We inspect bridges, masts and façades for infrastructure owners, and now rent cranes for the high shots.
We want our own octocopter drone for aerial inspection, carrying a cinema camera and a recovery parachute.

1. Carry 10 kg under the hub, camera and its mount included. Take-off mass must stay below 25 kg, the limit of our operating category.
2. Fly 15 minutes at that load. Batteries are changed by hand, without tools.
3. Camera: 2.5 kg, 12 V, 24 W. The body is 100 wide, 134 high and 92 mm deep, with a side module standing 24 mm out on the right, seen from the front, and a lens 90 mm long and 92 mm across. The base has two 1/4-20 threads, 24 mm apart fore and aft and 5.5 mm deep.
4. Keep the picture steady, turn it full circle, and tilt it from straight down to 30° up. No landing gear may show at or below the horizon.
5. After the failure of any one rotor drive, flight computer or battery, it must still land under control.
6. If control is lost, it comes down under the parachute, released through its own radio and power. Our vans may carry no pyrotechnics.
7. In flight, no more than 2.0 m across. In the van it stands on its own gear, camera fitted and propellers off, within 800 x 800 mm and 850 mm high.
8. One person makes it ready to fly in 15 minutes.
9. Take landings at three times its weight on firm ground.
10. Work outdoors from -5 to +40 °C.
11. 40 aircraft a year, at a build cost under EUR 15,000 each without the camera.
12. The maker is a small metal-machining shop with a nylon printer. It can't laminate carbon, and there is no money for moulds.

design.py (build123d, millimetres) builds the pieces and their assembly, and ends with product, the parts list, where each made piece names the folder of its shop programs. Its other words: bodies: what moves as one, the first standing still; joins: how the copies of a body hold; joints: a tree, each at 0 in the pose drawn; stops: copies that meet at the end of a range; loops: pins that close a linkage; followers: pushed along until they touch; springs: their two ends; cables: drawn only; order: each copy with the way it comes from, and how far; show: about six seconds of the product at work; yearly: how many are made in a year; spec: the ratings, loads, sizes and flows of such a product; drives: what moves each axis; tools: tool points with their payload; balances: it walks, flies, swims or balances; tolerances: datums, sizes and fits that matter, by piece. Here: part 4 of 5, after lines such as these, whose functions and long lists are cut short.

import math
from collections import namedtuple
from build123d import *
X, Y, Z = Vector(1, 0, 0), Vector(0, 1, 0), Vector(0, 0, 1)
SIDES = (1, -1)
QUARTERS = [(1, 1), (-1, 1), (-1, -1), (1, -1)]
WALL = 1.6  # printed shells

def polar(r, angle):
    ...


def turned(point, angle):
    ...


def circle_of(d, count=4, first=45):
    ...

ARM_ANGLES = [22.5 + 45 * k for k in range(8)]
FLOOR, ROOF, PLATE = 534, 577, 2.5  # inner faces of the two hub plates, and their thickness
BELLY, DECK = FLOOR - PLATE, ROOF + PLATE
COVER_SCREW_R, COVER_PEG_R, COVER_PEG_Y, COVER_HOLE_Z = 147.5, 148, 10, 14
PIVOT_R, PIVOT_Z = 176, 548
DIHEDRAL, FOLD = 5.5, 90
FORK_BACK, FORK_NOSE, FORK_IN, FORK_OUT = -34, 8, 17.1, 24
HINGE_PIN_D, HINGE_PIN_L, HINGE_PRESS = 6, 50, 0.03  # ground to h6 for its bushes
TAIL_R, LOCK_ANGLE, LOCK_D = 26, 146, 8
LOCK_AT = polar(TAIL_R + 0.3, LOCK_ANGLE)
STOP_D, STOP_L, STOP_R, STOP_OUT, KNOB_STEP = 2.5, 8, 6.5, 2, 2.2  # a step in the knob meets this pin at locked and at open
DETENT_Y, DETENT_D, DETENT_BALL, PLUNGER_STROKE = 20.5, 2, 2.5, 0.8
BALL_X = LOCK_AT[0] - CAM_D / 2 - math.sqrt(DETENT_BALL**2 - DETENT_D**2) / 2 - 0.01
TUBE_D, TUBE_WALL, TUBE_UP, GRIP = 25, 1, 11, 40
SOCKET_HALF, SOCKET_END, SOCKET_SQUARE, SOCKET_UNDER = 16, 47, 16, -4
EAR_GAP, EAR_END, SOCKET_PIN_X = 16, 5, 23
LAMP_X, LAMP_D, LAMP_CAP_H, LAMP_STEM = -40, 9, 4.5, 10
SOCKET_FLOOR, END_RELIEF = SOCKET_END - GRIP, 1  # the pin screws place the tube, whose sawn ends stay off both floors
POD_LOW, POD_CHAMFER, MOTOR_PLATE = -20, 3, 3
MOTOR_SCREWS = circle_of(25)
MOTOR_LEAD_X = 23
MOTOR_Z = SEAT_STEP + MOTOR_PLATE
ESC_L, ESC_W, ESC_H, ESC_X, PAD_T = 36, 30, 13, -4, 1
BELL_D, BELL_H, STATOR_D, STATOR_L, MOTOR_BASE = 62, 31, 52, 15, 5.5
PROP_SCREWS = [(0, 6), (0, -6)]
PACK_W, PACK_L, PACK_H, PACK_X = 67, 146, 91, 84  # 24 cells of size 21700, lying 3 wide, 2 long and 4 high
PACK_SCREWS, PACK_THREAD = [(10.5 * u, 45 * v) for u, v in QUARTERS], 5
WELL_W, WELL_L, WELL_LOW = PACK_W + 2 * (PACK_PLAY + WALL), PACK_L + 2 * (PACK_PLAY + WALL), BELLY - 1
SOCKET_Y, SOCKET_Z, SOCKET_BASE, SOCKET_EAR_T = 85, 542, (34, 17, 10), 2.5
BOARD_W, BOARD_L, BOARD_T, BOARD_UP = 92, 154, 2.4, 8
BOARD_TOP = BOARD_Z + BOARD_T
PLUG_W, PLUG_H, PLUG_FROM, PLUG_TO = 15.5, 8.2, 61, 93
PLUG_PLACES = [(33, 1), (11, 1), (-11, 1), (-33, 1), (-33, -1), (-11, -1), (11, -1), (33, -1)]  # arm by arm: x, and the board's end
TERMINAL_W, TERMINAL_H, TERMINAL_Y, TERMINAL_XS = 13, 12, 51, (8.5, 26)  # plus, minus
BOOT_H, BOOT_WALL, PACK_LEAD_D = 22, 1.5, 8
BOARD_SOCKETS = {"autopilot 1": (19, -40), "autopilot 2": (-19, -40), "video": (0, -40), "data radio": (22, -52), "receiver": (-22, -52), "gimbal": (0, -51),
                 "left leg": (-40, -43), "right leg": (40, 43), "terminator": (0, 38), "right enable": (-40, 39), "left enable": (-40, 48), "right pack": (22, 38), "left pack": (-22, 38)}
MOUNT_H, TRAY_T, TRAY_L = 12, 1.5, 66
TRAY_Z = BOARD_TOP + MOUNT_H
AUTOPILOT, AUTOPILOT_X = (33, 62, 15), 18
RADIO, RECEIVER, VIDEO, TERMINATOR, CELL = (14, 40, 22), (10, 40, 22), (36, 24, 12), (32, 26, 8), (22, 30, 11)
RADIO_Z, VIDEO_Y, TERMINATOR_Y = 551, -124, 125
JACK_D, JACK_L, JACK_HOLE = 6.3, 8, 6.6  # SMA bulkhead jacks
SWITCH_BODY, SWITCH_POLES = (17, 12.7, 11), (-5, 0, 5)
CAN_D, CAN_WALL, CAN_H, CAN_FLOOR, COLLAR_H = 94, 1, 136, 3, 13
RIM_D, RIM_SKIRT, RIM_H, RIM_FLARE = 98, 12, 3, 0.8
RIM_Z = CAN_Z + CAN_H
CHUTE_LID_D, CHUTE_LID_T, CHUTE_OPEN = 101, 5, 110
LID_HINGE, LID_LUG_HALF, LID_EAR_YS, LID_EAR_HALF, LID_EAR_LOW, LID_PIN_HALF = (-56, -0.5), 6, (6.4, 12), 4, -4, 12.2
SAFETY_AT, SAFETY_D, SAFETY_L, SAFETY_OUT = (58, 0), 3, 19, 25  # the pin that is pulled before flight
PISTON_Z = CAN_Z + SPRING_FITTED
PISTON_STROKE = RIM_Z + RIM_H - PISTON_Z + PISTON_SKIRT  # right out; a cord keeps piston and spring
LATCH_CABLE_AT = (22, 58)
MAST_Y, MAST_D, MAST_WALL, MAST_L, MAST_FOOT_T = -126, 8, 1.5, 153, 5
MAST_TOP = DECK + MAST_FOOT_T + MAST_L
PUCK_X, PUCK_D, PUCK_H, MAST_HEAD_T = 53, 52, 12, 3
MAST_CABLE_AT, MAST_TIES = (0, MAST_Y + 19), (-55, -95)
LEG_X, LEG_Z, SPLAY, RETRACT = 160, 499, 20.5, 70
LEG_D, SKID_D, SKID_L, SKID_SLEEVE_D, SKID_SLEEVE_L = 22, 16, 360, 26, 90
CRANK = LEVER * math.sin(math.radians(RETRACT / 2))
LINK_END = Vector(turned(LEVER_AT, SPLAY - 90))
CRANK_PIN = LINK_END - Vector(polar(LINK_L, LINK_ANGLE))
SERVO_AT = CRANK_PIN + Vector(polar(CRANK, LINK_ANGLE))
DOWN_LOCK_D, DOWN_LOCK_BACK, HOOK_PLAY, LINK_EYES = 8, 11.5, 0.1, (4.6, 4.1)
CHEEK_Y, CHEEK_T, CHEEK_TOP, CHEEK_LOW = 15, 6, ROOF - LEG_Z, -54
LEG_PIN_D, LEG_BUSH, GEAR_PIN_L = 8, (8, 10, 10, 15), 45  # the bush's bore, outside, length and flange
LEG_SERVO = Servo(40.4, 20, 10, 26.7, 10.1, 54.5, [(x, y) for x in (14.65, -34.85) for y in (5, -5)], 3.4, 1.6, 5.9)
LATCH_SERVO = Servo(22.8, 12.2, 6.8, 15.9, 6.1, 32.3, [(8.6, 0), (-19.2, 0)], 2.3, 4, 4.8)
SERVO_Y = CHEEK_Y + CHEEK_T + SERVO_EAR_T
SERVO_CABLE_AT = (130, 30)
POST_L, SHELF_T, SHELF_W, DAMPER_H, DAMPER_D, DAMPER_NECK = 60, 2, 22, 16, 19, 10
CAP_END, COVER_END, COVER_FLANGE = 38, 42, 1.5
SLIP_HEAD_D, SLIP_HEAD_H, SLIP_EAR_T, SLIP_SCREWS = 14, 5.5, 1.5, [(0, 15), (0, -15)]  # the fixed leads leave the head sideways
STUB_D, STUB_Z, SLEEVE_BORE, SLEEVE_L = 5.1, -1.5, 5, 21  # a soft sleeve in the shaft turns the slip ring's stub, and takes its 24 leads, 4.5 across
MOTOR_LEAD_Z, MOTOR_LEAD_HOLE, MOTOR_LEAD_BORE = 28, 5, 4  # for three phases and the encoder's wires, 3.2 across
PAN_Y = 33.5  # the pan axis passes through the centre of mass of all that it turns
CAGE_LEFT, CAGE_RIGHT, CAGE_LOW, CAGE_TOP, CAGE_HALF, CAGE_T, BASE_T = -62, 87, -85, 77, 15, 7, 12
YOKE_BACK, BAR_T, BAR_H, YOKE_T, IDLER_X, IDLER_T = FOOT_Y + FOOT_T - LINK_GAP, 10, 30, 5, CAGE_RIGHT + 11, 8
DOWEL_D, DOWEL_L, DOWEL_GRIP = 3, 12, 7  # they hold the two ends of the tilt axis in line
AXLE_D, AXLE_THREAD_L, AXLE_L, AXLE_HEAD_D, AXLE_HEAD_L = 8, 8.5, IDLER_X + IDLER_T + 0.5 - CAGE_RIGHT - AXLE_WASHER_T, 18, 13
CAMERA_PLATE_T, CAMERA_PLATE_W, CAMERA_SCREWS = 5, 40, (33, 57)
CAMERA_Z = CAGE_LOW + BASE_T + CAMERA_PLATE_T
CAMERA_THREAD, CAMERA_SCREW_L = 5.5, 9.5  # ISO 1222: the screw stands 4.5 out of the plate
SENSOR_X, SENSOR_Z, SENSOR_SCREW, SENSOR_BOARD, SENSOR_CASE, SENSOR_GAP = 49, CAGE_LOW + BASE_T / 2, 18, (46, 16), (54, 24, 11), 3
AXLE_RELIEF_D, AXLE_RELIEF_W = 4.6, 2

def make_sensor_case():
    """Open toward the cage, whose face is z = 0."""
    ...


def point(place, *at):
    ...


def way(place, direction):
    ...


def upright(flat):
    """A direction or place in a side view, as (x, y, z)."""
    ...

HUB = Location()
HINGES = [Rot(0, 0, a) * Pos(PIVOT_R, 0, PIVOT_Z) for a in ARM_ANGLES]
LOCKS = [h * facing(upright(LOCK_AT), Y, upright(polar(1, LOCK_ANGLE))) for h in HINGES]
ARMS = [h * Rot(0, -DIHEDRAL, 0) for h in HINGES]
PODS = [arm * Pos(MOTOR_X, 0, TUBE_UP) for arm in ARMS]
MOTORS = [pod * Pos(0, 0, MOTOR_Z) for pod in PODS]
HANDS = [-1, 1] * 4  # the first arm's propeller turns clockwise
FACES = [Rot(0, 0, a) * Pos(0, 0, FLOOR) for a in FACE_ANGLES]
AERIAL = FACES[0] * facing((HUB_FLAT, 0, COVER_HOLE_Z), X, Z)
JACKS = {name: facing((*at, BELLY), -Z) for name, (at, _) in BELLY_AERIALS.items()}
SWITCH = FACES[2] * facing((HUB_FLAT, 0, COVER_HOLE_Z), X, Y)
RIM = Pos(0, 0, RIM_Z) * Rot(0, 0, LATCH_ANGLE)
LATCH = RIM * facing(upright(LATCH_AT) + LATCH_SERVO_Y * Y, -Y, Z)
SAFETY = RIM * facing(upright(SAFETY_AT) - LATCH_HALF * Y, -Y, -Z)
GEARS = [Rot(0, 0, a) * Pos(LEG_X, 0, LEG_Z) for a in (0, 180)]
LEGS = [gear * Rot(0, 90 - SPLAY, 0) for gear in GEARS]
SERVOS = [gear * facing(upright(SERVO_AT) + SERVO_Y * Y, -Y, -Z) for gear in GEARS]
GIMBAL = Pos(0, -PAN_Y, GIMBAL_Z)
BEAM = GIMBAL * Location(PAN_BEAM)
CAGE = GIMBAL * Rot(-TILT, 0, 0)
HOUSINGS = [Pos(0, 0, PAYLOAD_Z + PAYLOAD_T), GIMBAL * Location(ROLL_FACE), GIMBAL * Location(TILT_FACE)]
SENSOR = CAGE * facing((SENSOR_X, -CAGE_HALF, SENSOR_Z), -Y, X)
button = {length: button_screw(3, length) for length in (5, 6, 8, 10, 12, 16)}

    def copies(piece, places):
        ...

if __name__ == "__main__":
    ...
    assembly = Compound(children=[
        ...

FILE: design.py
        SENSOR * make_sensor_case(),  # Sensor case-1
        *copies(button[16], [SENSOR * Pos(s * SENSOR_SCREW, 0, SENSOR_CASE[2]) for s in SIDES]),  # Sensor screw
    ])


# Product

BLACK, CARBON, NYLON, RED = "#2c2c30 anodised", "#45454b paint", "#37373b plastic", "#a82238 anodised"
ALU, TUBE_ALU = "aluminium 7075-T6", "aluminium 6061-T6"
LAMINATE = ALU
ROTOR_MOTOR = "brushless outrunner motor 5215, 360 KV, 22.2 V, 30 A continuous, 1 kW peak"
GIMBAL_MOTOR = "frameless torque motor 40 x 16, bore 17, 0.3 N m"
LEG_SERVO_NAME = "hobby servo standard 65 g, digital, 270 deg, 3.2 N m, with aluminium arm"
LATCH_SERVO_NAME = "hobby servo micro 20 g, aluminium case, steel gears, 0.9 N m at 7.4 V, with aluminium arm"
PLUNGER = "ball plunger M4 x 9, slot, steel, 4 to 9 N"
ENCODER = "magnetic encoder ring and reader 36, bore 17, absolute 14 bit, three wires, PWM output"
BATTERY_SOCKET = "touch-proof panel socket with 6 AWG leads, 2 poles of 8 mm, 150 A, 250 A peak, and 3 signal poles"
SLIP_RING = "capsule slip ring 12.4 x 31.5, with screw ears and side outlets, 24 ways, 2 A"
CAMERA_NAME = "digital cinema camera with 11-16 mm zoom lens, 12 V 24 W"


def made(names, material, finish):
    return {name: {"folder": name.lower().replace(" ", "_"), "material": material, "finish": finish} for name in names.split(", ")}


def standard(names, size, **more):
    return {name: {"bought": size, **more} for name in names.split(", ")}


def unit(name, material, finish, grams, *threads):
    return {"bought": name, "material": material, "finish": finish, "grams": grams, **({"threads": list(threads)} if threads else {})}


def hard_pin(d, length):
    return unit(f"hardened and ground dowel pin ISO 8734 C1 {d} x {length}", "stainless steel 420", "hardened steel", round(0.00605 * d * d * length, 2))


def thread(male, d, pitch, x, y, z0, z1):
    return {"male": male, "d": d, "pitch": pitch, "from": [x, y, z0], "to": [x, y, z1]}


def spacer(d, length, grams):
    return unit(f"aluminium round standoff M3 x {length}, tapped both ends, outside {d}", "aluminium", BLACK, grams, thread(False, 3, 0.5, 0, 0, 0, 8), thread(False, 3, 0.5, 0, 0, length, length - 8))


def whip(name, finish, grams):
    return unit(f"{name} on a bulkhead jack", "TPE", finish, grams, thread(True, JACK_D, 0.7, 0, 0, 0, -JACK_L))


# Screws in metal go in with medium thread lock, but for those that the user undoes; the propellers', which come off for transport, have a nylon patch. Both boards get a conformal coat.
PIECES = {
    **made("Lower plate, Upper plate, Right battery lid, Left battery lid, Motor plate, Autopilot tray, Damper shelf, Payload plate, Controller cover, Arm tube, Leg tube, Skid, Canister, Mast, Gimbal post", LAMINATE, CARBON),
    **made("Hinge fork, Arm socket, Motor seat, Propeller cap, Gear cheek, Leg clamp, Skid tee, Canister rim, Drive shaft, Pan head, Pan arm, Roll foot, Tilt axle, Camera plate", ALU, BLACK),
    **made("Yoke bar, Motor yoke arm, Idler yoke arm, Driven cage side, Idle cage side, Cage top, Cage base", ALU, "#41444e anodised"),
    **made("Drive housing, Drive cap, Drive cover", ALU, "polished aluminium"),
    **made("Rotor spacer, Encoder spacer", ALU, "plain aluminium"),
    **made("Canister lid", ALU, "#77777e anodised"),
    **made("Lock knob", TUBE_ALU, RED),
    **made("Lock cam, Gear link", "stainless steel 420", "stainless steel"),
    **made("Latch cam", "stainless steel 303", "stainless steel"),
    **made("Pod shell, Lamp cap, Hub cover, Drilled hub cover, Battery well, Canister base, Servo cradle, Ejector piston, Mast foot, Mast head", "PA12", NYLON),
    **made("Lead cover", "PA12", "#77777e plastic"),
    **made("Pod window", "acrylic", "#b4b4c0 plastic"),
    **made("Sensor case", "PA12", "#3b4a72 plastic"),
    **made("Battery bumper", "rubber EPDM", "#e0b040 rubber"),
    **made("Skid sleeve", "rubber EPDM", "#3e3e42 rubber"),
    **made("Ejector spring", "spring steel", "zinc steel"),
    **made("Power board, Sensor board", "FR4", "green"),
    **standard("Seat pin screw, Tray screw", "ISO7380 M3x5"),
    **standard("Socket pin screw", "ISO7380 M3x5", finish="stainless steel"),
    **standard("Mast screw", "ISO7380 M3x10", finish="stainless steel"),
    **standard("Board spacer screw, Controller cover screw, Post pin screw", "ISO7380 M3x6"),
    **standard("Fork screw, Motor plate screw, Pod nose screw, Lead cover screw, Leg servo screw, Damper post screw, Pan housing screw", "ISO7380 M3x8"),
    **standard("Housing screw, Tilt flange screw, Canister screw", "ISO7380 M3x10"),
    **standard("Flange screw, Cheek spacer screw, Cradle screw", "ISO7380 M3x12"),
    **standard("Propeller screw, Roll flange screw, Sensor screw", "ISO7380 M3x16"),
    **standard("Slip ring screw", "ISO4762 M2x5"),
    **standard("Drive cover screw", "ISO4762 M2x12"),
    **standard("Leg pin screw", "ISO4762 M3x5"),
    **standard("Socket clamp screw, Seat clamp screw, Leg clamp screw, Tee screw", "ISO4762 M3x16"),
    **standard("Post clamp screw", "ISO4762 M3x30"),
    **standard("Motor arm screw, Camera plate screw", "ISO4762 M4x12"),
    **standard("Idler arm screw", "ISO4762 M4x16"),
    **standard("Pan arm screw", "ISO4762 M5x16"),
    **standard("Pack screw", "ISO10642 M3x6"),
    **standard("Motor screw", "ISO10642 M3x8"),
    **standard("Gear screw", "ISO10642 M3x10"),
    **standard("Cage screw", "ISO10642 M3x12"),
    **standard("Knob set screw", "ISO4026 M3x4"),
    **standard("Hub cover screw, Battery socket screw", "TAPPING 2.9x9.5"),
    **standard("Pod screw", "TAPPING 2.9x13"),
    **standard("Latch servo screw", "TAPPING 2.2x9.5"),
    **standard("Clinch nut", "CLINCH M3"),
    **standard("Camera plate washer", "ISO7089 M4"),
    **standard("Pan arm washer", "ISO7089 M5"),
    **standard("Axle washer", "ISO7089 M6"),
    **standard("Drive bearing outer, Drive bearing inner", "BEARING 6803"),
    **standard("Idler bearing outer, Idler bearing inner", "BEARING 688"),
    "Hinge pin": unit(f"hardened and ground dowel pin {HINGE_PIN_D} x {HINGE_PIN_L}, h6", "stainless steel 420", "hardened steel", 10.9),
    "Leg pin": hard_pin(LEG_PIN_D, GEAR_PIN_L),
    "Down-lock pin": hard_pin(DOWN_LOCK_D, GEAR_PIN_L),
    "Lock stop pin": hard_pin(STOP_D, STOP_L),
    "Yoke dowel": hard_pin(DOWEL_D, DOWEL_L),
    "Link pin": hard_pin(4, 26),
    "Hinge bush": unit("flanged composite bush 6 x 8 x 8, flange 12", "mild steel strip with sintered bronze and PTFE lining", "tin-plated steel", 1.79),
    "Leg bush": unit("flanged plain bush 8 x 10 x 10, flange 15, plastic", "filled pa6 with solid lubricant", "dark grey plastic", 0.55),
    "Ball plunger body": unit(PLUNGER, "mild steel", "blackened steel", 0.67, thread(True, 4, 0.7, 0, 0, -9, 0)),
    "Ball plunger ball": unit(PLUNGER, "hardened steel", "hardened steel", 0.064),
    "Crank pin": unit("shoulder screw 4 x 6, M3, 12.9", "alloy steel 12.9", "blackened steel", 1.7, thread(True, 3, 0.5, 0, 0, -1.5, -7)),
    "Lid thumb screw": unit("knurled thumb screw M3 x 8, with a nylon locking patch", "stainless steel", "stainless steel", 1.8, thread(True, 3, 0.5, 0, 0, 0, -8)),
    "Camera screw": unit("camera screw 1/4-20 UNC x 3/8", "stainless steel", "stainless steel", 5, thread(True, 6.35, 1.27, 0, 0, 0, -CAMERA_SCREW_L)),
    "Lid pin": unit("headed clevis pin 3 x 26, with groove", "stainless steel", "stainless steel", 1.6),
    "Lid pin clip": unit("E-clip DIN 6799 2.3", "spring steel", "blackened spring steel", 0.08),
    "Safety pin": unit("detent pin 3 x 16 with sprung ball and ring", "stainless steel", "stainless steel", 2.3),
    "Drive wave washer": {**unit("wave spring washer for bearing 6000, 25.6 x 21.4 x 0.3, 40 N", "spring steel", "bright steel", 0.365), "flexible": True},
    "Drive shim": unit("shim ring DIN 988 17 x 24 x 1", "steel", "bright steel", 1.8),
    "Panel nut": unit("panel nut 1/4-36", "brass", "nickel", 0.4, thread(False, JACK_D, 0.7, 0, 0, 0, 2)),
    "Drive circlip": unit("shaft circlip DIN 471 17 x 1, groove 16.2 x 1.1", "spring steel", "blackened spring steel", 0.83),
    "Board spacer": unit("aluminium round spacer M3 x 8, threaded, outside 6", "aluminium", "plain aluminium", 0.5, thread(False, 3, 0.5, 0, 0, 0, BOARD_UP)),
    "Sensor spacer": unit("aluminium round spacer M3 x 3, plain, outside 6", "aluminium", "plain aluminium", 0.2),
    "Damper post": spacer(5, POST_L, 2.9),
    "Cheek spacer": spacer(6, 2 * CHEEK_Y, 2),
    "Tray mount": unit("rubber buffer mount 7 x 12 M3, stud and tapped hole", "silicone bonded to aluminium", "black rubber", 1.2, thread(True, 3, 0.5, 0, 0, 0, -5), thread(False, 3, 0.5, 0, 0, MOUNT_H, MOUNT_H - 5)),
    "Damper": unit("push-in gimbal damper 19 x 16", "silicone", "#48a8e8 rubber", 4.2),
    "Skid plug": unit("ribbed end plug for tube 16 x 1", "LDPE", "black plastic", 1),
    **{name: {**unit(f"rubber grommet 12 x 8 with low flanges, for a {panel} mm panel", "rubber", "black rubber", 0.4), "flexible": True} for name, panel in (("Motor grommet", MOTOR_PLATE), ("Socket grommet", SOCKET_FLOOR - EAR_END))},
    "Hub grommet": {**unit("split rubber grommet 10 x 7 for a 2.5 mm panel", "rubber", "black rubber", 0.4), "flexible": True},
    "Battery strap": {**unit("hook-and-loop battery strap 20 x 350, with buckle", "nylon webbing", "black fabric", 9), "flexible": True},
    "Terminal boot": unit("insulating boot for a 13 mm terminal and its lug", "silicone", "black rubber", 2.5),
    "Seat sleeve": unit("silicone cable sleeve, bore 12, 7 long", "silicone", "black rubber", 0.6),
    "Motor lead bush": unit("push-in cable grommet 5 x 4", "rubber", "black rubber", 0.06),
    "Axis lead bush": unit("silicone cable sleeve, bore 5, 21 long", "silicone", "black rubber", 0.21),
    "Cable tie": unit("cable tie 2.5 mm, weather-proof, cut flush", "PA66", "black plastic", 0.15),
    "Thermal pad": unit("self-adhesive thermal pad 36 x 30 x 1", "filled acrylic", "light grey", 2),
    "Rotor motor base": unit(ROTOR_MOTOR, "aluminium 7075", BLACK, 30, *[thread(False, 3, 0.5, x, y, 0, MOTOR_BASE) for x, y in MOTOR_SCREWS]),
    "Rotor motor stator": unit(ROTOR_MOTOR, "copper on silicon steel", "copper", 118),
    "Rotor motor bearing": unit(ROTOR_MOTOR, "bearing steel", "steel", 2.7),
    "Rotor motor bell": unit(ROTOR_MOTOR, "aluminium and steel", BLACK, 82, *[thread(False, 3, 0.5, x, y, BELL_H, BELL_H - 7) for x, y in PROP_SCREWS]),
    "Propeller CW": unit("carbon propeller 18 x 6.1 inch, clockwise", "carbon fibre", "#55555b paint", 34),
    "Propeller CCW": unit("carbon propeller 18 x 6.1 inch, anticlockwise", "carbon fibre", "#55555b paint", 34),
    "Speed controller": unit("brushless speed controller 6S 25 V 60 A, sensorless, with 3.5 mm bullet plugs on all leads", "aluminium and FR4", "#b02020 anodised", 28),
    "Arm lamp": unit("amber LED indicator 5 V 0.3 W", "polycarbonate", "#e8883c plastic", 0.8),
    "Battery": unit("lithium-ion battery pack in a louvred case, 6S4P of tabless 6 Ah 21700 cells (8 mOhm, to 80 C), 22.2 V 24 Ah, 200 A peak, with protection board, thermistor, CAN gauge, "
                    "and a soft-starting output switch that is off while its enable line is open", "lithium cells in a plastic case", "black plastic", 1950,
                    *[thread(False, 3, 0.5, x, y, PACK_H, PACK_H - PACK_THREAD) for x, y in PACK_SCREWS]),
    "Battery socket": unit(BATTERY_SOCKET, "PA66", "yellow plastic", 11),
    "Battery contact": unit(BATTERY_SOCKET, "copper", "gold", 7),
    "Arm plug": unit("XT60 board socket and plug with signal pin, 60 A", "PA66", "yellow plastic", 8),
    "Battery terminal": unit("solder-in screw terminal M6, 13 x 13, 25 legs, 250 A, with lug and screw", "brass", "tin", 22),
    "Gimbal plug": unit("Micro-Fit board socket and latching plug, 10 ways, 5 A", "PA66", "black plastic", 3),
    "Slip ring plug": unit("keyed crimp plug, 2 x 12 ways at 2 mm, 3 A", "PA66", "white plastic", 1.5),
    "Roll motor plug": unit("keyed crimp plug, 2 x 5 ways at 2 mm, 3 A", "PA66", "white plastic", 0.7),
    "Camera plug": unit("right-angle push-pull plug, 3 A, with boot", "nickel-plated brass", "nickel", 7),
    "Autopilot": unit("autopilot with triple inertial sensors, barometer, CAN and flight recorder, 5 V 3 W", "ABS case", "#d8d8dc plastic", 38),
    "Data radio": unit("data radio 2.4 GHz, frequency hopping, 5 V 2 W", "ABS case", "#d8d8dc plastic", 24),
    "Control receiver": unit("control receiver 2.4 GHz, 5 V 0.5 W", "ABS case", "black plastic", 13),
    "Video transmitter": unit("video transmitter 5.8 GHz, 12 V 4 W", "aluminium", "plain aluminium", 22),
    "Flight terminator": unit("flight terminator with 868 MHz receiver, fall sensor, take-off and landing detection, CAN, cut-off output, and a servo output fed by its back-up cell, which it charges, 12 V 0.5 W", "ABS case", "red plastic", 12),
    "Terminator battery": unit("lithium polymer battery 2S 7.4 V 0.3 Ah, with protection board and thermistor", "lithium cells in foil", "blue plastic", 16),
    "Satellite receiver": unit("satellite receiver with compass, 5 V 0.4 W", "ASA case", "#4c4c54 plastic", 33),
    "Aerial": whip("whip aerial 2.4 GHz", "black plastic", 9),
    "Control aerial": whip("straight whip aerial 2.4 GHz", "black plastic", 9),
    "Terminator aerial": whip("straight whip aerial 868 MHz", "black plastic", 10),
    "Video aerial": whip("stub aerial 5.8 GHz", "#7a4428 plastic", 5),
    "Arming switch": unit("sealed toggle switch with locking lever and potted leads, three poles, on-off, 3 A", "nickel-plated brass", "nickel", 8, thread(True, JACK_D, 0.7, 0, 0, -WALL, 7)),
    "Parachute canopy": unit("toroidal parachute canopy 2.4 m, press-packed in a deployment bag, with lines", "ripstop nylon fabric", "orange fabric", 390),
    "Latch servo": unit(LATCH_SERVO_NAME, "aluminium", BLACK, 18.5),
    "Latch horn": unit(LATCH_SERVO_NAME, "aluminium", BLACK, 1.5),
    "Leg servo": unit(LEG_SERVO_NAME, "pa6, glass-filled", "black plastic", 63.8),
    "Leg servo crank": unit(LEG_SERVO_NAME, "aluminium", BLACK, 4, thread(False, 3, 0.5, CRANK, 0, SERVO_Y - 3, SERVO_Y - 11)),
    "Gimbal motor stator": unit(GIMBAL_MOTOR, "laminated silicon steel", "steel", 56),
    "Gimbal motor winding": unit(GIMBAL_MOTOR, "copper, potted", "copper", 35),
    "Gimbal motor rotor": unit(GIMBAL_MOTOR, "steel ring with neodymium magnets", "nickel", 37),
    "Encoder ring": unit(ENCODER, "steel with a magnetised rim", "blackened steel", 2.5),
    "Encoder reader": unit(ENCODER, "FR4", "green", 2.5),
    "Slip ring body": unit(SLIP_RING, "PBT", "black plastic", 7),
    "Slip ring rotor": unit(SLIP_RING, "PBT with gold rings", "gold", 1),
    "Gimbal controller": unit("three-axis brushless gimbal controller 25 V, 3 A an axis, encoder inputs, top-entry sockets", "ABS case", "black plastic", 22),
    "Camera": unit(CAMERA_NAME, "aluminium", "#1e1e20 paint", 1800, *[{"male": False, "d": 6.35, "pitch": 1.27, "from": [0, y, CAMERA_Z], "to": [0, y, CAMERA_Z + CAMERA_THREAD]} for y in CAMERA_SCREWS]),
    "Camera button": unit(CAMERA_NAME, "aluminium", RED, 1),
    "Camera socket": unit(CAMERA_NAME, "brass", "nickel", 5),
    "Lens": unit(CAMERA_NAME, "aluminium and glass", "#303032 paint", 620),
    "Lens glass": unit(CAMERA_NAME, "glass", "#101418 glass", 50),
}
PIECES["Tilt axle"]["threads"] = [thread(True, 6, 1, 0, 0, -AXLE_RELIEF_W, -AXLE_THREAD_L)]
PIECES["Idle cage side"]["threads"] = [thread(False, 6, 1, 0, 0, 0, CAGE_T)]


def names(*pieces, k=0, each=1):
    """The copies of those pieces that belong to the k-th arm, leg or drive."""
    return [f"{piece}-{k * each + i + 1}" for piece in pieces for i in range(each)]


def prop_name(k):
    return f"Propeller {'CCW' if HANDS[k] > 0 else 'CW'}-{k // 2 + 1}"


def put(copies, direction, travel, place=HUB):
    return {"put": [copies] if isinstance(copies, str) else copies, "from": way(place, direction), "travel": travel}


def group(name, first, *steps):
    return {"group": name, "steps": [{"put": [first] if isinstance(first, str) else first}, *steps]}


def hinge(name, on, moves, place, axis, at=(0, 0, 0), **more):
    return {"name": name, "type": "hinge", "on": on, "moves": moves, "at": point(place, *at), "axis": way(place, axis), **more}


def lead(d, finish, *runs, bend=4.5):
    """A cable through corners that are rounded to that many diameters. Each run: a body, a place, and corners in that place."""
    corners = [(body, Vector(point(place, *at))) for body, place, *ats in runs for at in ats]
    legs = [b[1] - a[1] for a, b in zip(corners, corners[1:])]
    through = [(*corners[0], legs[0])]
    for i, (before, after) in enumerate(zip(legs, legs[1:])):
        body, at = corners[i + 1]
        room = min(before.length * (0.49 if i else 0.95), after.length * (0.49 if i < len(legs) - 2 else 0.95))
        cut = min(room, max(bend * d * math.tan(math.radians(before.get_angle(after)) / 2), 3))
        through += [(body, at - before.normalized() * cut, before), (body, at + after.normalized() * cut, after)]
    through.append((*corners[-1], legs[-1]))
    kept = [a for a, b in zip(through, through[1:]) if (a[1] - b[1]).length > 0.8] + through[-1:]
    return {"d": d, "finish": finish, "through": [[body, tuple(at), tuple(heading.normalized())] for body, at, heading in kept]}


LEG_NAMES, AXES = ("right", "left"), ("pan", "roll", "tilt")
BODIES, JOINS, JOINTS, STOPS, LOOPS, FOLLOWERS, DRIVES, CABLES, ORDER = {"frame": ["Lower plate-1"]}, [], [], [], [], [], [], [], []

# Bushes, grommets and sleeves are sold oversize, and most are drawn as they sit

# Landing gear. The crank is the servo's arm, tapped at the crank's radius, with a spacer; they are drawn as one piece
for k, side in enumerate(LEG_NAMES):
    gear, leg = GEARS[k], LEGS[k]
    clamp, leg_tube, tee, skid, link, crank, servo, pin, link_pin, crank_pin, lock_pin = names(
        "Leg clamp", "Leg tube", "Skid tee", "Skid", "Gear link", "Leg servo crank", "Leg servo", "Leg pin", "Link pin", "Crank pin", "Down-lock pin", k=k)
    bushes, sleeves, plugs, (servo_cheek, cheek) = (names(piece, k=k, each=2) for piece in ("Leg bush", "Skid sleeve", "Skid plug", "Gear cheek"))
    BODIES[f"{side} leg"] = [clamp, leg_tube, tee, skid, link_pin, *bushes, *sleeves, *plugs, *names("Leg clamp screw", "Leg pin screw", k=k, each=2), *names("Tee screw", k=k)]
    BODIES[f"{side} crank"], BODIES[f"{side} link"] = [crank, crank_pin], [link]
    JOINS += [*[[dowel_, plate, "press"] for dowel_ in (pin, lock_pin) for plate in (servo_cheek, cheek)], [link_pin, clamp, "press"], [leg_tube, clamp, "clamp"], [leg_tube, tee, "clamp"], [leg_tube, tee, "glue"], [skid, tee, "glue"],
              *[[bush, clamp, "press"] for bush in bushes], *[[piece, skid, "press"] for piece in sleeves + plugs]]
    JOINTS += [hinge(f"{side} retract", "frame", f"{side} crank", gear, -Y, upright(SERVO_AT), range=[0, 180]),
               hinge(f"{side} link", f"{side} crank", f"{side} link", gear, -Y, upright(CRANK_PIN)),
               hinge(f"{side} leg", "frame", f"{side} leg", gear, -Y, range=[0, RETRACT])]
    LOOPS.append({"between": [f"{side} link", f"{side} leg"], "at": point(gear, *upright(LINK_END)), "axis": way(gear, Y)})
    DRIVES.append({"joint": f"{side} retract", "by": [servo, crank], "rated": 1.1, "peak": 3.2, "speed": 60})
    ORDER += [
        group(f"{side} skid", tee, put(skid, Y, SKID_L, leg), *[put(sleeve, s * Y, SKID_SLEEVE_L + 5, leg) for sleeve, s in zip(sleeves, SIDES)], *[put(plug, s * Y, 15, leg) for plug, s in zip(plugs, SIDES)],
              put(leg_tube, -X, 35, leg), put(names("Tee screw", k=k), Y, 20, leg)),
        group(f"{side} servo", servo_cheek, put(servo, Y, 25, gear), put(names("Leg servo screw", k=k, each=4), Y, 12, gear), put(crank, -Y, 15, gear),
              put(names("Cheek spacer", k=k, each=2), -Y, 10, gear), put(names("Cheek spacer screw", k=2 * k, each=2), Y, 14, gear)),
        group(f"{side} hip", clamp, *[put(bush, s * Y, 10, leg) for bush, s in zip(bushes, SIDES)], put(link, -Z, 20, leg), put(link_pin, Y, 32, leg)),
        group(f"{side} gear", f"@{side} servo", put(f"@{side} hip", -Y, 45, gear), put(crank_pin, -Y, 20, gear), put(cheek, -Y, 12, gear), put(names("Cheek spacer screw", k=2 * k + 1, each=2), -Y, 14, gear),
              put([pin, lock_pin], -Y, GEAR_PIN_L + 2, gear)),
    ]

# Arms
for k in range(8):
    n, h, arm = k + 1, HINGES[k], ARMS[k]
    fork, pin, cam, plunger, ball, socket, arm_tube, seat, plate, base, stator, bell, pad, esc, shell, lamp_cap, lamp, prop_cap, motor_grommet, socket_grommet, seat_sleeve = names(
        "Hinge fork", "Hinge pin", "Lock cam", "Ball plunger body", "Ball plunger ball", "Arm socket", "Arm tube", "Motor seat", "Motor plate", "Rotor motor base", "Rotor motor stator",
        "Rotor motor bell", "Thermal pad", "Speed controller", "Pod shell", "Lamp cap", "Arm lamp", "Propeller cap", "Motor grommet", "Socket grommet", "Seat sleeve", k=k)
    stop_pin, window = names("Lock stop pin", "Pod window", k=k)
    knobs, knob_screws, bushes, clamp_screws, pin_screws, bearings, prop_screws = (names(piece, k=k, each=2) for piece in (
        "Lock knob", "Knob set screw", "Hinge bush", "Socket clamp screw", "Socket pin screw", "Rotor motor bearing", "Propeller screw"))
    BODIES[f"arm {n}"] = [socket, arm_tube, seat, plate, base, stator, pad, esc, shell, window, lamp_cap, lamp, *bushes, *clamp_screws, *pin_screws, *bearings,
                          *names("Seat clamp screw", "Seat pin screw", k=k), *names("Motor plate screw", "Motor screw", k=k, each=4), *names("Pod screw", "Pod nose screw", k=k, each=2), motor_grommet, socket_grommet, seat_sleeve]
    BODIES[f"rotor {n}"], BODIES[f"lock {n}"], BODIES[f"detent {n}"] = [bell, prop_name(k), prop_cap, *prop_screws], [cam, *knobs, *knob_screws], [ball]
    JOINS += [[pin, fork, "press"], [stop_pin, fork, "press"], *[[bush, socket, "press"] for bush in bushes], [arm_tube, socket, "clamp"], [arm_tube, seat, "clamp"], [pad, plate, "glue"], [esc, pad, "glue"], [lamp, lamp_cap, "glue"],
              [window, shell, "glue"], [motor_grommet, plate, "snap"], [socket_grommet, socket, "snap"], [seat_sleeve, seat, "press"]]
    # An arm folds with its lock open, its blades along the tube and the aircraft held up; the four beside the legs pass the skids with the gear raised.
    first = {f"lock {n}": 180, f"rotor {n}": 90, **({f"{LEG_NAMES[h.position.X < 0]} retract": 180} if abs(h.position.X) > abs(h.position.Y) else {})}
    JOINTS += [hinge(f"lock {n}", "frame", f"lock {n}", LOCKS[k], -Z, range=[0, 180], holds_by=[ball, cam]),
               {"name": f"detent {n}", "type": "slide", "on": "frame", "moves": f"detent {n}", "at": point(h, BALL_X, DETENT_Y, LOCK_AT[1]), "axis": way(h, -X), "range": [-0.15, 0.65]},
               hinge(f"fold {n}", "frame", f"arm {n}", h, Y, range=[0, FOLD], after=first, holds_by=[cam, socket], lifted=True),
               hinge(f"rotor {n}", f"arm {n}", f"rotor {n}", MOTORS[k], HANDS[k] * Z)]
    STOPS += [{"joint": f"fold {n}", "at": at, "between": [socket, fork]} for at in (0, FOLD)]
    STOPS += [{"joint": f"lock {n}", "at": at, "between": [knobs[0], stop_pin]} for at in (0, 180)]
    FOLLOWERS.append({"joint": f"detent {n}", "between": [ball, cam], "toward": -1})
    DRIVES.append({"joint": f"rotor {n}", "by": [stator, bell], "rated": 0.8, "peak": 1.2, "speed": 6200 * 6})
    ORDER += [
        group(f"drive {n}", plate, put(motor_grommet, Z, 10, arm), put([base, stator, *bearings, bell], Z, 10, arm), put(names("Motor screw", k=k, each=4), -Z, 12, arm), put(pad, -Z, 10, arm), put(esc, -Z, 10, arm)),
        group(f"arm {n}", socket, *[put(bush, s * Y, 10, arm) for bush, s in zip(bushes, SIDES)], put(socket_grommet, X, GRIP + 5, arm), put(arm_tube, X, GRIP + 5, arm), *[put(screw_, s * Y, 10, arm) for screw_, s in zip(pin_screws, SIDES)],
              put(clamp_screws, Y, 25, arm), put(seat, X, GRIP + 5, arm), put(seat_sleeve, X, 10, arm), put(names("Seat pin screw", k=k), Z, 10, arm), put(names("Seat clamp screw", k=k), Y, 25, arm),
              put(f"@drive {n}", Z, 25, arm), put(names("Motor plate screw", k=k, each=4), Z, 12, arm), put(shell, -Z, 35, arm), put(window, X, 6, arm), put(lamp_cap, Z, 35, arm), put(lamp, Z, 30, arm),
              put(names("Pod screw", k=k, each=2), Z, 14, arm), put(names("Pod nose screw", k=k, each=2), -Z, 36, arm), put(fork, -X, 45, h), put(pin, Y, 55, h), put(stop_pin, Y, 10, h), put(cam, Y, 60, h), *[put(knob, s * Y, 10, h) for knob, s in zip(knobs, SIDES)],
              put(knob_screws, X, 8, LOCKS[k]), put([plunger, ball], -X, 14, h)),
    ]

BODIES["pan"] = ["Pan head-1", "Pan arm-1", "Gimbal controller-1", "Roll motor plug-1", "Controller cover-1", "Gimbal post-1", "Roll foot-1", *names("Slip ring plug", "Controller cover screw", "Pan arm screw", "Pan arm washer", each=2),
                 *names("Post clamp screw", "Post pin screw", "Flange screw", "Housing screw", each=4)]
BODIES["roll"] = ["Yoke bar-1", "Motor yoke arm-1", "Lead cover-1", "Lead cover screw-1", "Idler yoke arm-1", "Idler bearing outer-1", *names("Motor arm screw", "Idler arm screw", each=2),
                  *names("Roll flange screw", "Yoke dowel", each=4), *names("Housing screw", k=1, each=4)]
BODIES["tilt"] = [*names("Driven cage side", "Idle cage side", "Cage top", "Cage base", "Tilt axle", "Axle washer", "Idler bearing inner", "Camera plate", "Camera", "Camera button", "Camera socket", "Lens", "Lens glass", "Sensor board", "Sensor case"),
                  *names("Cage screw", each=8), *names("Tilt flange screw", each=4), *names("Camera plate screw", "Camera plate washer", "Camera screw", "Camera plug", "Sensor spacer", "Sensor screw", each=2)]
for k, (axis, on) in enumerate(zip(AXES, ("frame", "pan", "roll"))):
    place = HOUSINGS[k]
    housing, stator, winding, reader, drive_cap, cover, slip_body = names("Drive housing", "Gimbal motor stator", "Gimbal motor winding", "Encoder reader", "Drive cap", "Drive cover", "Slip ring body", k=k)
    motor_bush, axis_bush, wave, rotor_spacer, shim, encoder_spacer = names("Motor lead bush", "Axis lead bush", "Drive wave washer", "Rotor spacer", "Drive shim", "Encoder spacer", k=k)
    shaft, rotor, encoder, clip, slip_rotor = names("Drive shaft", "Gimbal motor rotor", "Encoder ring", "Drive circlip", "Slip ring rotor", k=k)
    outer, inner, slip_screws = (names(piece, k=k, each=2) for piece in ("Drive bearing outer", "Drive bearing inner", "Slip ring screw"))
    BODIES[on] += [housing, stator, reader, drive_cap, cover, slip_body, *outer, winding, motor_bush, wave, *slip_screws, *names("Drive cover screw", k=k, each=4)]
    BODIES[axis] += [shaft, rotor, encoder, clip, slip_rotor, axis_bush, rotor_spacer, shim, encoder_spacer, *inner]
    JOINS += [[stator, housing, "glue"], [rotor, shaft, "glue"], [encoder, shaft, "glue"], [reader, drive_cap, "glue"],
              [outer[1], drive_cap, "press"], *[[bearing, shaft, "press"] for bearing in inner], [clip, shaft, "snap"],
              [motor_bush, housing, "press"], [axis_bush, shaft, "press"], [slip_rotor, axis_bush, "press"]]
    JOINTS.append(hinge(axis, on, axis, GIMBAL, (Z, Y, X)[k], (0, PAN_Y * (axis == "pan"), 0)))
    DRIVES.append({"joint": axis, "by": [stator, rotor], "rated": 0.3, "peak": 0.85, "speed": (90, 60, 90)[k]})
    ORDER += [
        group(f"{axis} cap", drive_cap, put(reader, -Z, 10, place)),
        group(f"{axis} drive", housing, put(motor_bush, X, 6, place), put(wave, -Z, 10, place), put([outer[0], inner[0]], -Z, 10, place), put([stator, winding], Z, 35, place), put(shaft, -Z, 50, place),
              put(rotor_spacer, Z, 40, place), put(shim, Z, 40, place), put(rotor, Z, 40, place), put(encoder, Z, 20, place), put(encoder_spacer, Z, 15, place),
              put(f"@{axis} cap", Z, 15, place), put([outer[1], inner[1]], Z, 12, place), put(clip, Z, 8, place), put(cover, Z, 8, place), put(names("Drive cover screw", k=k, each=4), Z, 15, place),
              put([slip_body, slip_rotor], Z, 46, place), put(slip_screws, Z, 8, place)),
    ]
JOINS += [["Gimbal post-1", "Pan arm-1", "clamp"], ["Gimbal post-1", "Roll foot-1", "clamp"], ["Gimbal controller-1", "Pan arm-1", "glue"], ["Idler bearing outer-1", "Idler yoke arm-1", "press"],
          ["Idler bearing inner-1", "Tilt axle-1", "press"]]
JOINS += [*[[plug, "Gimbal controller-1", "press"] for plug in names("Slip ring plug", each=2) + names("Roll motor plug")], *[[plug, "Camera-1", "press"] for plug in names("Camera plug", each=2)]]
JOINS += [[pin, other, "press"] for k, arm in enumerate(("Motor yoke arm-1", "Idler yoke arm-1")) for pin in names("Yoke dowel", k=k, each=2) for other in (arm, "Yoke bar-1")]
JOINS += [[damper, other, "snap"] for k in range(4) for damper in names("Damper", k=k, each=2) for other in (f"Damper shelf-{k + 1}", "Payload plate-1")]
ORDER += [
    group("cage", "@tilt drive", put("Motor yoke arm-1", X, 15), put(names("Housing screw", k=1, each=4), X, 14), put("Driven cage side-1", X, 10), put("Axis lead bush-3", X, 26), put(names("Tilt flange screw", each=4), X, 16),
          put(["Cage top-1", "Cage base-1"], X, 10), put(names("Cage screw", each=4), -X, 15), put("Idle cage side-1", X, 10), put(names("Cage screw", k=1, each=4), X, 15)),
    group("idler", "Idler yoke arm-1", put(["Idler bearing outer-1", "Idler bearing inner-1"], X, 10), put("Tilt axle-1", X, 35), put("Axle washer-1", -X, 12)),
    group("yoke", "@roll drive", put("Roll foot-1", -Y, 60), put(names("Housing screw", each=4), -Y, 14), put("Yoke bar-1", -Y, 10), put("Axis lead bush-2", -Y, 24), put(names("Roll flange screw", each=4), -Y, 20),
          put("@cage", -Y, 30), put(names("Yoke dowel", each=2), -X, 16), put(names("Motor arm screw", each=2), -X, 16), put("@idler", X, 15), put(names("Yoke dowel", k=1, each=2), X, 20),
          put(names("Idler arm screw", each=2), X, 20), put("Lead cover-1", -X, 45), put("Lead cover screw-1", -X, 40),
          put("Camera plate-1", Y, 40, CAGE), put(names("Camera plate washer", each=2), -Z, 8, CAGE), put(names("Camera plate screw", each=2), -Z, 20, CAGE),
          put(names("Sensor spacer", each=2), Z, 8, SENSOR), put("Sensor board-1", Z, 8, SENSOR),
          put("Sensor case-1", Z, 16, SENSOR), put(names("Sensor screw", each=2), Z, 20, SENSOR), put("Gimbal post-1", Z, 35),
          *[put(screw_, s * X, 10) for screw_, s in zip(names("Post pin screw", k=1, each=2), SIDES)], put(names("Post clamp screw", k=1, each=2), X, 35)),
    group("gimbal", "Payload plate-1", put("@pan drive", Z, 15), put(names("Pan housing screw", each=4), -Z, 12), put(names("Damper", each=8), -Z, 12), put(names("Damper shelf", each=4), -Z, 10),
          put("Pan head-1", -Z, 10), put("Axis lead bush-1", -Z, 28), put(names("Flange screw", each=4), -Z, 20), put("Pan arm-1", -Z, 10), put(names("Pan arm washer", each=2), -Z, 8),
          put(names("Pan arm screw", each=2), -Z, 20), put("Gimbal controller-1", X, 35), put(names("Slip ring plug", each=2) + names("Roll motor plug"), X, 25),
          put("Controller cover-1", -Y, 30, BEAM), put(names("Controller cover screw", each=2), X, 10),
          put("@yoke", -Z, 40), *[put(screw_, s * X, 10) for screw_, s in zip(names("Post pin screw", each=2), SIDES)], put(names("Post clamp screw", each=2), X, 35)),
]

BODIES.update({"safety pin": ["Safety pin-1"], "latch": ["Latch horn-1", "Latch cam-1"], "chute lid": ["Canister lid-1"], "ejector": ["Ejector piston-1", "Parachute canopy-1"]})
JOINS += [["Canister-1", "Canister base-1", "glue"], ["Canister rim-1", "Canister-1", "glue"], ["Lid pin-1", "Canister rim-1", "press"], ["Lid pin clip-1", "Lid pin-1", "snap"], ["Parachute canopy-1", "Ejector piston-1", "rests"],
          ["Mast-1", "Mast foot-1", "glue"], ["Mast head-1", "Mast-1", "glue"], *[[tie, "Mast-1", "tie"] for tie in names("Cable tie", each=2)], *[[puck, "Mast head-1", "glue"] for puck in names("Satellite receiver", each=2)]]
JOINTS += [{"name": "safety pin", "type": "slide", "on": "frame", "moves": "safety pin", "at": point(SAFETY, 0, 0, 0), "axis": way(SAFETY, Z), "range": [0, SAFETY_OUT], "loose": True},
           hinge("latch", "frame", "latch", LATCH, Z, range=[0, 90]),
           hinge("chute lid", "frame", "chute lid", RIM, -Y, upright(LID_HINGE), range=[0, CHUTE_OPEN], after={"safety pin": SAFETY_OUT, "latch": 90}, holds_by=["Latch cam-1", "Canister lid-1"]),
           {"name": "ejector", "type": "slide", "on": "frame", "moves": "ejector", "at": (0, 0, PISTON_Z), "axis": (0, 0, 1), "range": [0, PISTON_STROKE],
            "after": {"safety pin": SAFETY_OUT, "latch": 90, "chute lid": CHUTE_OPEN},
            "holds_by": ["Parachute canopy-1", "Canister lid-1"], "comes_out": True}]
STOPS += [{"joint": "chute lid", "at": at, "between": ["Canister lid-1", "Canister rim-1"]} for at in (0, CHUTE_OPEN)]
DRIVES.append({"joint": "latch", "by": ["Latch servo-1", "Latch horn-1"], "rated": 0.3, "peak": 0.9, "speed": 400})

# Each arm plug, and the gimbal's, is a soldered socket with its loose plug, drawn as one piece
JOINS += [*[[nut_, "Upper plate-1", "press"] for nut_ in names("Clinch nut", each=12)], *[[plug, "Power board-1", "solder"] for plug in names("Arm plug", each=8) + names("Battery terminal", each=4) + names("Gimbal plug")],
          *[[f"Hub grommet-{k + 1}", "Lower plate-1" if k < 2 else "Upper plate-1", "snap"] for k in range(4)], *[[*names("Terminal boot", "Battery terminal", k=k), "press"] for k in range(4)],
          *[[pilot, "Autopilot tray-1", "glue"] for pilot in names("Autopilot", each=2)], ["Data radio-1", "Battery well-1", "glue"], ["Control receiver-1", "Battery well-2", "glue"],
          ["Video transmitter-1", "Lower plate-1", "glue"], ["Flight terminator-1", "Lower plate-1", "glue"], ["Terminator battery-1", "Flight terminator-1", "glue"]]
for k, lid in enumerate(("Right battery lid-1", "Left battery lid-1")):
    JOINS += [[bumper, lid, "glue"] for bumper in names("Battery bumper", k=k, each=2)]
    ORDER.append(group(f"pack {k + 1}", lid, put(names("Battery bumper", k=k, each=2), Z, 8), {"put": names("Battery strap", k=k), "in_place": "threaded"}, put(names("Battery", k=k), -Z, 10),
                       put(names("Pack screw", k=k, each=4), Z, 10)))
ORDER += [
    group("power", "Power board-1", put(names("Arm plug", each=8), Z, 10), put(names("Battery terminal", each=4), Z, 10), put("Gimbal plug-1", -Z, 10)),
    group("aerial cover", "Drilled hub cover-1", put("Aerial-1", X, 12), put("Panel nut-1", -X, 10)),
    group("switch cover", "Drilled hub cover-2", put("Arming switch-1", -Y, 22), put("Panel nut-2", Y, 20)),
    group("deck", "Upper plate-1", put(names("Clinch nut", each=12), -Z, 6), put(names("Hub grommet", k=1, each=2), Z, 8)),
    group("canister", "Canister base-1", put("Canister-1", Z, 15)),
    {"put": ["Lower plate-1"]},
    put(names("Terminator aerial", "Control aerial", "Video aerial"), -Z, 12), put(names("Panel nut", each=5)[2:], Z, 10),
    put(names("Hub grommet", each=2), Z, 8), put(names("Damper post", each=8), -Z, 10), put(names("Damper post screw", each=8), Z, 12), put(names("Board spacer", each=4), Z, 10), put(names("Board spacer screw", each=4), -Z, 10),
    *[put(f"@arm {k + 1}", Z, 20) for k in range(8)], put(names("Fork screw", each=32), -Z, 12),
    put(names("Battery well", each=2), Z, 50), *[put(names("Battery socket", k=k) + names("Battery contact", k=k, each=2), Z, 30) for k in range(2)], put(names("Battery socket screw", each=4), Z, 14),
    put("@power", Z, 55), put(names("Terminal boot", each=4), Z, 25), put(names("Tray mount", each=4), Z, 10), put("Autopilot tray-1", Z, 30), put(names("Tray screw", each=4), Z, 10), put(names("Autopilot", each=2), Z, 25),
    put(["Data radio-1", "Control receiver-1", "Video transmitter-1", "Flight terminator-1"], Z, 50), put("Terminator battery-1", Z, 40),
    put("@deck", Z, 20), put(names("Fork screw", k=1, each=32), Z, 12), *[put(f"@{side} gear", -Z, 55) for side in LEG_NAMES], put(names("Gear screw", each=8), Z, 12),
    *[put(cover, X, 30, face) for cover, face in zip(["@aerial cover", "Hub cover-1", "@switch cover", *names("Hub cover", each=6)[1:]], FACES)], put(names("Hub cover screw", each=8), Z, 14),
    put("@canister", Z, 20), put(names("Canister screw", each=4), Z, 12), put("Ejector spring-1", Z, CAN_H + 5), put("Ejector piston-1", Z, CAN_H), put("Canister rim-1", Z, 20),
    put("Parachute canopy-1", Z, CAN_H), put("Canister lid-1", Z, 25), put("Lid pin-1", Y, 30, RIM), put("Lid pin clip-1", -X, 6, RIM), put("Safety pin-1", Z, SAFETY_OUT, SAFETY),
    put("Latch cam-1", Y, 30, RIM), put("Servo cradle-1", Y, 15, RIM), put(names("Cradle screw", each=2), Y, 16, RIM), put(["Latch servo-1", "Latch horn-1"], Y, 50, RIM), put(names("Latch servo screw", each=2), Y, 12, RIM),
    put("Mast foot-1", Z, 10), put(names("Mast screw", each=4), Z, 12), put("Mast-1", Z, 30), *[{"put": [tie], "in_place": "tied"} for tie in names("Cable tie", each=2)], put("Mast head-1", Z, 25), put(names("Satellite receiver", each=2), Z, 10),
    put("@gimbal", -Z, 70), put(names("Damper post screw", k=1, each=8), -Z, 12),
    *[step for k, side in enumerate(LEG_NAMES) for step in (put(f"@{side} skid", X, 45, LEGS[k]), put(names("Leg pin screw", k=k, each=2), Z, 10, LEGS[k]), put(names("Leg clamp screw", k=k, each=2), Y, 22, LEGS[k]))],
    put(names("Camera", "Camera button", "Camera socket", "Lens", "Lens glass"), -Y, 110, CAGE), put(names("Camera screw", each=2), -Z, 16, CAGE), put(names("Camera plug", each=2), Y, 12, CAGE),
    *[{"put": [f"@pack {k + 1}"], "path": [[0, 0, PACK_H + 8], [s * 90, 0, 0]]} for k, s in enumerate(SIDES)], put(names("Lid thumb screw", each=4), Z, 12),
    *[step for k in range(8) for step in (put(prop_name(k), Z, 15, ARMS[k]), put(names("Propeller cap", k=k), Z, 8, ARMS[k]), put(names("Propeller screw", k=k, each=2), Z, 20, ARMS[k]))],
]

# Supply rails and what they feed
#   22.2 V, 150 A in hover at full load, 240 A at the motors' rating, 360 A peak: two packs in parallel, each on a 150 A socket, 6 AWG leads and 250 A terminals of the power board.
#     Each pack has its own output switch, and reports current, charge and temperature to both autopilots on the CAN bus. At 70 C or a fifth of its charge it calls for a landing; only a short trips it in flight.
#     Together they hold 1,066 Wh, of which 15 minutes at full load take 885; each then makes 70 W of heat.
#     The arming switch is the main switch and the stop: closed is on. Two poles, each on a plug of its own, close the two packs' enable lines; an open pole, lead or plug leaves its pack off.
#     With both open the whole bus is dead, and the board's gates block the motor signals as well.
#     Each rotor motor: its 60 A speed controller, on a 13 AWG pair and a signal lead through the arm; their bullet plugs pass the grommets and part in the pod. The controller feeds the arm's lamp.
#     Gimbal, 9 A peak, fused at 10 A: five ways of the pan slip ring a pole, gimbal controller; from there the three motors (two ways a phase) and encoders, and through the roll and tilt slip rings camera and inertial sensor.
#     The pan ring's ways: five for 22.2 V, five for the common return, two for the camera's 12 V, three for signals, six for the pan motor and three for its encoder. The other rings give the 12 V and its return two each.
#   5.2 V, 3 A, twice: one converter for each autopilot and its satellite receiver. Either feeds the board's logic, which no lead takes off the board.
#     Both autopilots hear both radios, and each other on CAN. The one in command keeps motors, gear, gimbal and telemetry until its heartbeat stops; a latch on the board then hands them to the other, and tells both.
#   5 V, 1 A, twice: one short-proof converter for the data radio, and one for the control receiver.
#   6 V, 3 A, twice: one converter for each leg servo, which has a plug in its lead under the hub.   12 V, 3 A: the flight terminator, and through a fuse video transmitter and camera.
#   7.4 V: the terminator's back-up cell, through the arming switch's third pole; the terminator keeps it charged and reports on CAN. It alone feeds the latch servo, so that switching off can't open the lid.
#     The terminator is armed from take-off to landing. It acts on its radio, on a fall, or when both heartbeats stop: it cuts all eight motor signals, then turns the latch servo.
#     On the ground the safety pin holds the lid, whatever the latch does.
RED_WIRE, BLACK_WIRE, WHITE_WIRE = "red rubber", "black rubber", "white plastic"
ROUND_WELL = [turned((PIVOT_R + FORK_BACK - 2.2, y), ARM_ANGLES[0]) for y in (5, 54)]  # between a well's corner and the fork beside it
PILOT_Z, PILOT_Y = TRAY_Z + TRAY_T + AUTOPILOT[2] - 3, AUTOPILOT[1] / 2


def socket_at(name, z=BOARD_TOP):
    return *BOARD_SOCKETS[name], z


def drop_to(name, z):
    return socket_at(name, z), socket_at(name)


def from_switch(pole, contact):
    return "frame", SWITCH * Pos(SWITCH_POLES[pole], SWITCH_BODY[1] / 2, 4 * contact - 9), (0, 7 + 2 * contact, 0), (0, 0, 0)


for k, (plug_x, end) in enumerate(PLUG_PLACES):
    arm, side = f"arm {k + 1}", math.copysign(1, plug_x)
    for d, finish, y, up, across, rise, z in ((3.6, RED_WIRE, 1.85, -0.3, 3.6, 4, 546), (3.6, BLACK_WIRE, -1.85, -0.3, -3.6, 4, 542), (1.6, WHITE_WIRE, 0, 2.4, 0, 6.5, 549)):
        waves = [(-110 - 33 * i, y, up + 6.5 * (-1) ** i) for i in range(10)]  # 20 mm of slack in the tube, which the fold draws out
        in_hub = [*[(side * a, end * b, z) for a, b in ROUND_WELL], (plug_x + across, end * 106, z)] if abs(plug_x) > 20 else [(side * 45, end * 110, z + 11), (plug_x + across, end * 107, z + 5)]
        CABLES.append(lead(d, finish, (arm, PODS[k], (ESC_X - ESC_L / 2 + 0.5, y, 1.5 + up), (-85, y, up), *waves), (arm, ARMS[k], (40, y, TUBE_UP + up), (-3, y, TUBE_UP + up)), ("frame", HINGES[k], (-19, y, 1 + up)),
                           ("frame", HUB, *in_hub, (plug_x + across, end * PLUG_TO, BOARD_TOP + rise))))
    CABLES += [lead(3.6, BLACK_WIRE, (arm, PODS[k], (-3, 2 * y, -0.5), (-3, 2 * y, -15.5), (MOTOR_LEAD_X + x, 2 * y, -15.5), (MOTOR_LEAD_X + x, y, 7), (MOTOR_LEAD_X + x, y, MOTOR_Z + 7))) for x, y in circle_of(4.2, 3, 180)]
    CABLES += [lead(0.8, finish, (arm, PODS[k], (LAMP_X, y, MOTOR_Z + LAMP_CAP_H - LAMP_STEM), (LAMP_X, y, 4.2), (ESC_X - ESC_L / 2 + 0.5, 2 * y, 4.2))) for y, finish in ((1.4, RED_WIRE), (-1.4, BLACK_WIRE))]
for s, side, pilot, radio, radio_size in zip(SIDES, LEG_NAMES, ("autopilot 1", "autopilot 2"), ("data radio", "receiver"), (RADIO, RECEIVER)):
    turn, socket_x, lug_z = Rot(0, 0, 90 - 90 * s), s * (PACK_X - SOCKET_BASE[0] / 2), BOARD_TOP + TERMINAL_H + PACK_LEAD_D / 2
    for x, y, finish in zip(TERMINAL_XS, (SOCKET_Y + 4.2, SOCKET_Y - 4.2), (RED_WIRE, BLACK_WIRE)):
        CABLES.append(lead(PACK_LEAD_D, finish, ("frame", HUB, (socket_x, y, SOCKET_Z + 6), (s * x, y + 4, lug_z + 7), (s * x, TERMINAL_Y + 5, lug_z))))
    leg_x, leg_y = s * BOARD_SOCKETS[f"{side} leg"][0], s * BOARD_SOCKETS[f"{side} leg"][1]
    radio_y, radio_z = -(WELL_L + radio_size[0]) / 2, RADIO_Z + radio_size[2] - 3
    CABLES += [
        lead(1.6, WHITE_WIRE, ("frame", HUB, (s * PACK_X, SOCKET_Y + SOCKET_BASE[1] / 2, SOCKET_Z + 8), (s * PACK_X, 102, SOCKET_Z + 9), (s * 40, 98, 572), (s * 22, 70, 572), *drop_to(f"{side} pack", 572))),
        lead(2, BLACK_WIRE, ("frame", SERVOS[s < 0], (LEG_SERVO.axis - LEG_SERVO.long, 0, -22), (-42, 0, -22)),
             ("frame", turn, (*SERVO_CABLE_AT, 522), (*SERVO_CABLE_AT, 562), *[(x, y, 562) for x, y in ROUND_WELL], (leg_x + 4, 104, 574), (leg_x + 4, 70, 574), (leg_x, leg_y, 570), (leg_x, leg_y, BOARD_TOP))),
        *[lead(d, finish, ("frame", Pos(x, 0, 0), (BOARD_SOCKETS[pilot][0], -PILOT_Y, PILOT_Z), *drop_to(pilot, PILOT_Z))) for d, finish, x in ((1.2, RED_WIRE, -5), (1.2, BLACK_WIRE, -3.5), (2.8, WHITE_WIRE, 1))],
        *[lead(1.2, finish, ("frame", Pos(0, d, 0), (s * (PACK_X - radio_size[1] / 2), radio_y, radio_z)), ("frame", Pos(s * d, d, 0), (s * 22, radio_y, radio_z)), ("frame", Pos(s * d, 0, 0), *drop_to(radio, radio_z)))
          for d, finish in ((-1.3, RED_WIRE), (0, BLACK_WIRE), (1.3, WHITE_WIRE))],
        lead(2.4, BLACK_WIRE, ("frame", Pos(0, MAST_Y, MAST_TOP), (s * PUCK_X, 0, MAST_HEAD_T), (s * PUCK_X, 0, -10), (s * 1.5, 7.5, -26), (s * 1.25, 5.2, -44), (s * 1.25, 5.2, -104)),
             ("frame", HUB, (s * 1.5, MAST_CABLE_AT[1], 596), (s * 1.5, MAST_CABLE_AT[1], 566), (s * 9, -60, PILOT_Z), (s * 9, -PILOT_Y, PILOT_Z))),
    ]
    # Each radio's coaxial lead runs round its well to the aerial's jack
    along_well = [(s * (PACK_X + radio_size[1] / 2), radio_y, radio_z), (s * 118, radio_y, radio_z), (s * 121.3, -71, radio_z)]
    to_jack = [(121.3, 0, radio_z), (126, 0, FLOOR + COVER_HOLE_Z)] if s > 0 else [(-121.3, 73, radio_z), (-105, 99, 563), (-40, 118, 566), point(JACKS["control"], 0, 0, -32)]
    CABLES.append(lead(1.8, BLACK_WIRE, ("frame", HUB, *along_well, *to_jack), ("frame", (AERIAL, JACKS["control"])[s < 0], (0, 0, -JACK_L))))
TERMINATOR_Z, TERMINATOR_FRONT, CELL_Z = FLOOR + TERMINATOR[2] - 3, TERMINATOR_Y - TERMINATOR[1] / 2, FLOOR + TERMINATOR[2] + CELL[2] - 3
CABLES += [
    lead(2, RED_WIRE, ("frame", HUB, (0, VIDEO_Y + VIDEO[1] / 2, 543), (0, -100, 543), (0, -90, 559), *drop_to("video", 559))),
    lead(1.8, BLACK_WIRE, ("frame", HUB, (0, VIDEO_Y, FLOOR + VIDEO[2]), (0, VIDEO_Y, 556)), ("frame", JACKS["video"], (0, 0, BELLY - 556), (0, 0, -JACK_L))),
    lead(2.6, RED_WIRE, ("frame", HUB, (0, TERMINATOR_FRONT, TERMINATOR_Z), (0, 99, TERMINATOR_Z), (0, 94, 572), *drop_to("terminator", 572))),
    lead(1.8, BLACK_WIRE, ("frame", HUB, (TERMINATOR[0] / 2, 118, TERMINATOR_Z), (24, 118, TERMINATOR_Z), (24, 118, 554)), ("frame", JACKS["terminator"], (0, 0, BELLY - 554), (0, 0, -JACK_L))),
    # The back-up cell's plus goes by way of the arming switch; the switch's leads are long enough for its cover to draw out
    lead(1.2, BLACK_WIRE, ("frame", HUB, (-CELL[1] / 2, TERMINATOR_Y, CELL_Z), (-20, TERMINATOR_Y, CELL_Z), (-20, TERMINATOR_Y, TERMINATOR_Z), (-TERMINATOR[0] / 2, TERMINATOR_Y, TERMINATOR_Z))),
    lead(1.2, RED_WIRE, ("frame", HUB, (CELL[1] / 2, TERMINATOR_Y - 2, CELL_Z), (19.5, TERMINATOR_Y - 2, CELL_Z), (19.5, TERMINATOR_Y - 2, 572), (8, 132, 572)), from_switch(0, 0)),
    lead(1.2, RED_WIRE, ("frame", HUB, (TERMINATOR[0] / 2, TERMINATOR_Y + 2, TERMINATOR_Z), (20, TERMINATOR_Y + 2, TERMINATOR_Z), (20, TERMINATOR_Y + 2, 574), (11, 136, 574)), from_switch(0, 1)),
    *[lead(1.2, BLACK_WIRE, ("frame", Pos(0, 2 * k - 1, 0), socket_at(f"{side} enable"), socket_at(f"{side} enable", 571 + 1.5 * pole)),
           ("frame", Pos(1.5 * k, 0, 1.5 * pole), (-36, 95, 571), (-22, 118, 571), (-10, 134, 568)), from_switch(pole, k)) for pole, side in enumerate(LEG_NAMES, 1) for k in range(2)],
    # The latch's leads are taped round the canister, below the rim and out of the pack's way, and go down behind it
    *[lead(0.9, finish, ("frame", LATCH * Pos(0, x, 0), (LATCH_SERVO.axis, 0, -13), (12, 0, -13)),
           ("frame", RIM * Pos(0, 0, x), (49, 29, 5), (44, 27, -14), *[(*polar(48.4, 42 + 12 * i), -19 - 6 * i) for i in range(8)]),
           ("frame", Pos(x, 0, 0), (*LATCH_CABLE_AT, 600), (*LATCH_CABLE_AT, 574), (6, 97, 574), (6, 102, TERMINATOR_Z), (6, TERMINATOR_FRONT, TERMINATOR_Z)))
      for x, finish in ((-1, BLACK_WIRE), (0, RED_WIRE), (1, WHITE_WIRE))],
    # The piston's cord lies coiled inside the spring
    lead(1.5, WHITE_WIRE, ("frame", HUB, (0, 0, DECK + 6), *[(*polar(17, 60 * i), DECK + 11 + 1.2 * i) for i in range(15)]), ("ejector", HUB, (-8, 0, PISTON_Z - 4.5), (2, 0, PISTON_Z - 4.5))),
]
# The parachute's bridle: four legs of 6 x 2 aramid tape, looped round the roots of the side arms, far from the mast. They lie slack on the deck, under tear-away tape.
for k, (u, v) in zip((0, 3, 4, 7), QUARTERS):
    near = u * v  # the side of the arm that the tape comes from
    on_deck = [(*at, DECK + 1.2) for at in ((8, 51), (8, 76), (46, 102), (98, 100.5), (116, 97))]
    stowed = [*[(3.5, y, RIM_Z + RIM_H - 1.05) for y in (42, 46, 60)], (4, 51, RIM_Z - 50), *on_deck]
    loop = [(SOCKET_END + 3, near * y, TUBE_UP + z) for y, z in circle_of(29.6, 8, 112.5) + [polar(14.8, 112.5)]]
    CABLES.append(lead(2, "black fabric", ("frame", HUB, *[(u * x, v * y, z) for x, y, z in stowed]), ("frame", HINGES[k], *[(x, near * y, DECK + 1.2 - PIVOT_Z) for x, y in ((-23, 26), (-19, -4), (-4, -10))]),
                       (f"arm {k + 1}", ARMS[k], (20, near * 12, TAIL_R + 1.5), (SOCKET_END + 2, near * 12, TAIL_R + 1.5), *loop)))
STUB, LEAD_IN_HOUSING, OUTLET_Z = (0, 0, STUB_Z), (18.5, 0, MOTOR_LEAD_Z), COVER_END + SLIP_HEAD_H / 2
OUTLET, BAR_FACE = (SLIP_HEAD_D / 2, 0, OUTLET_Z), (0, YOKE_BACK - BAR_T, 0)
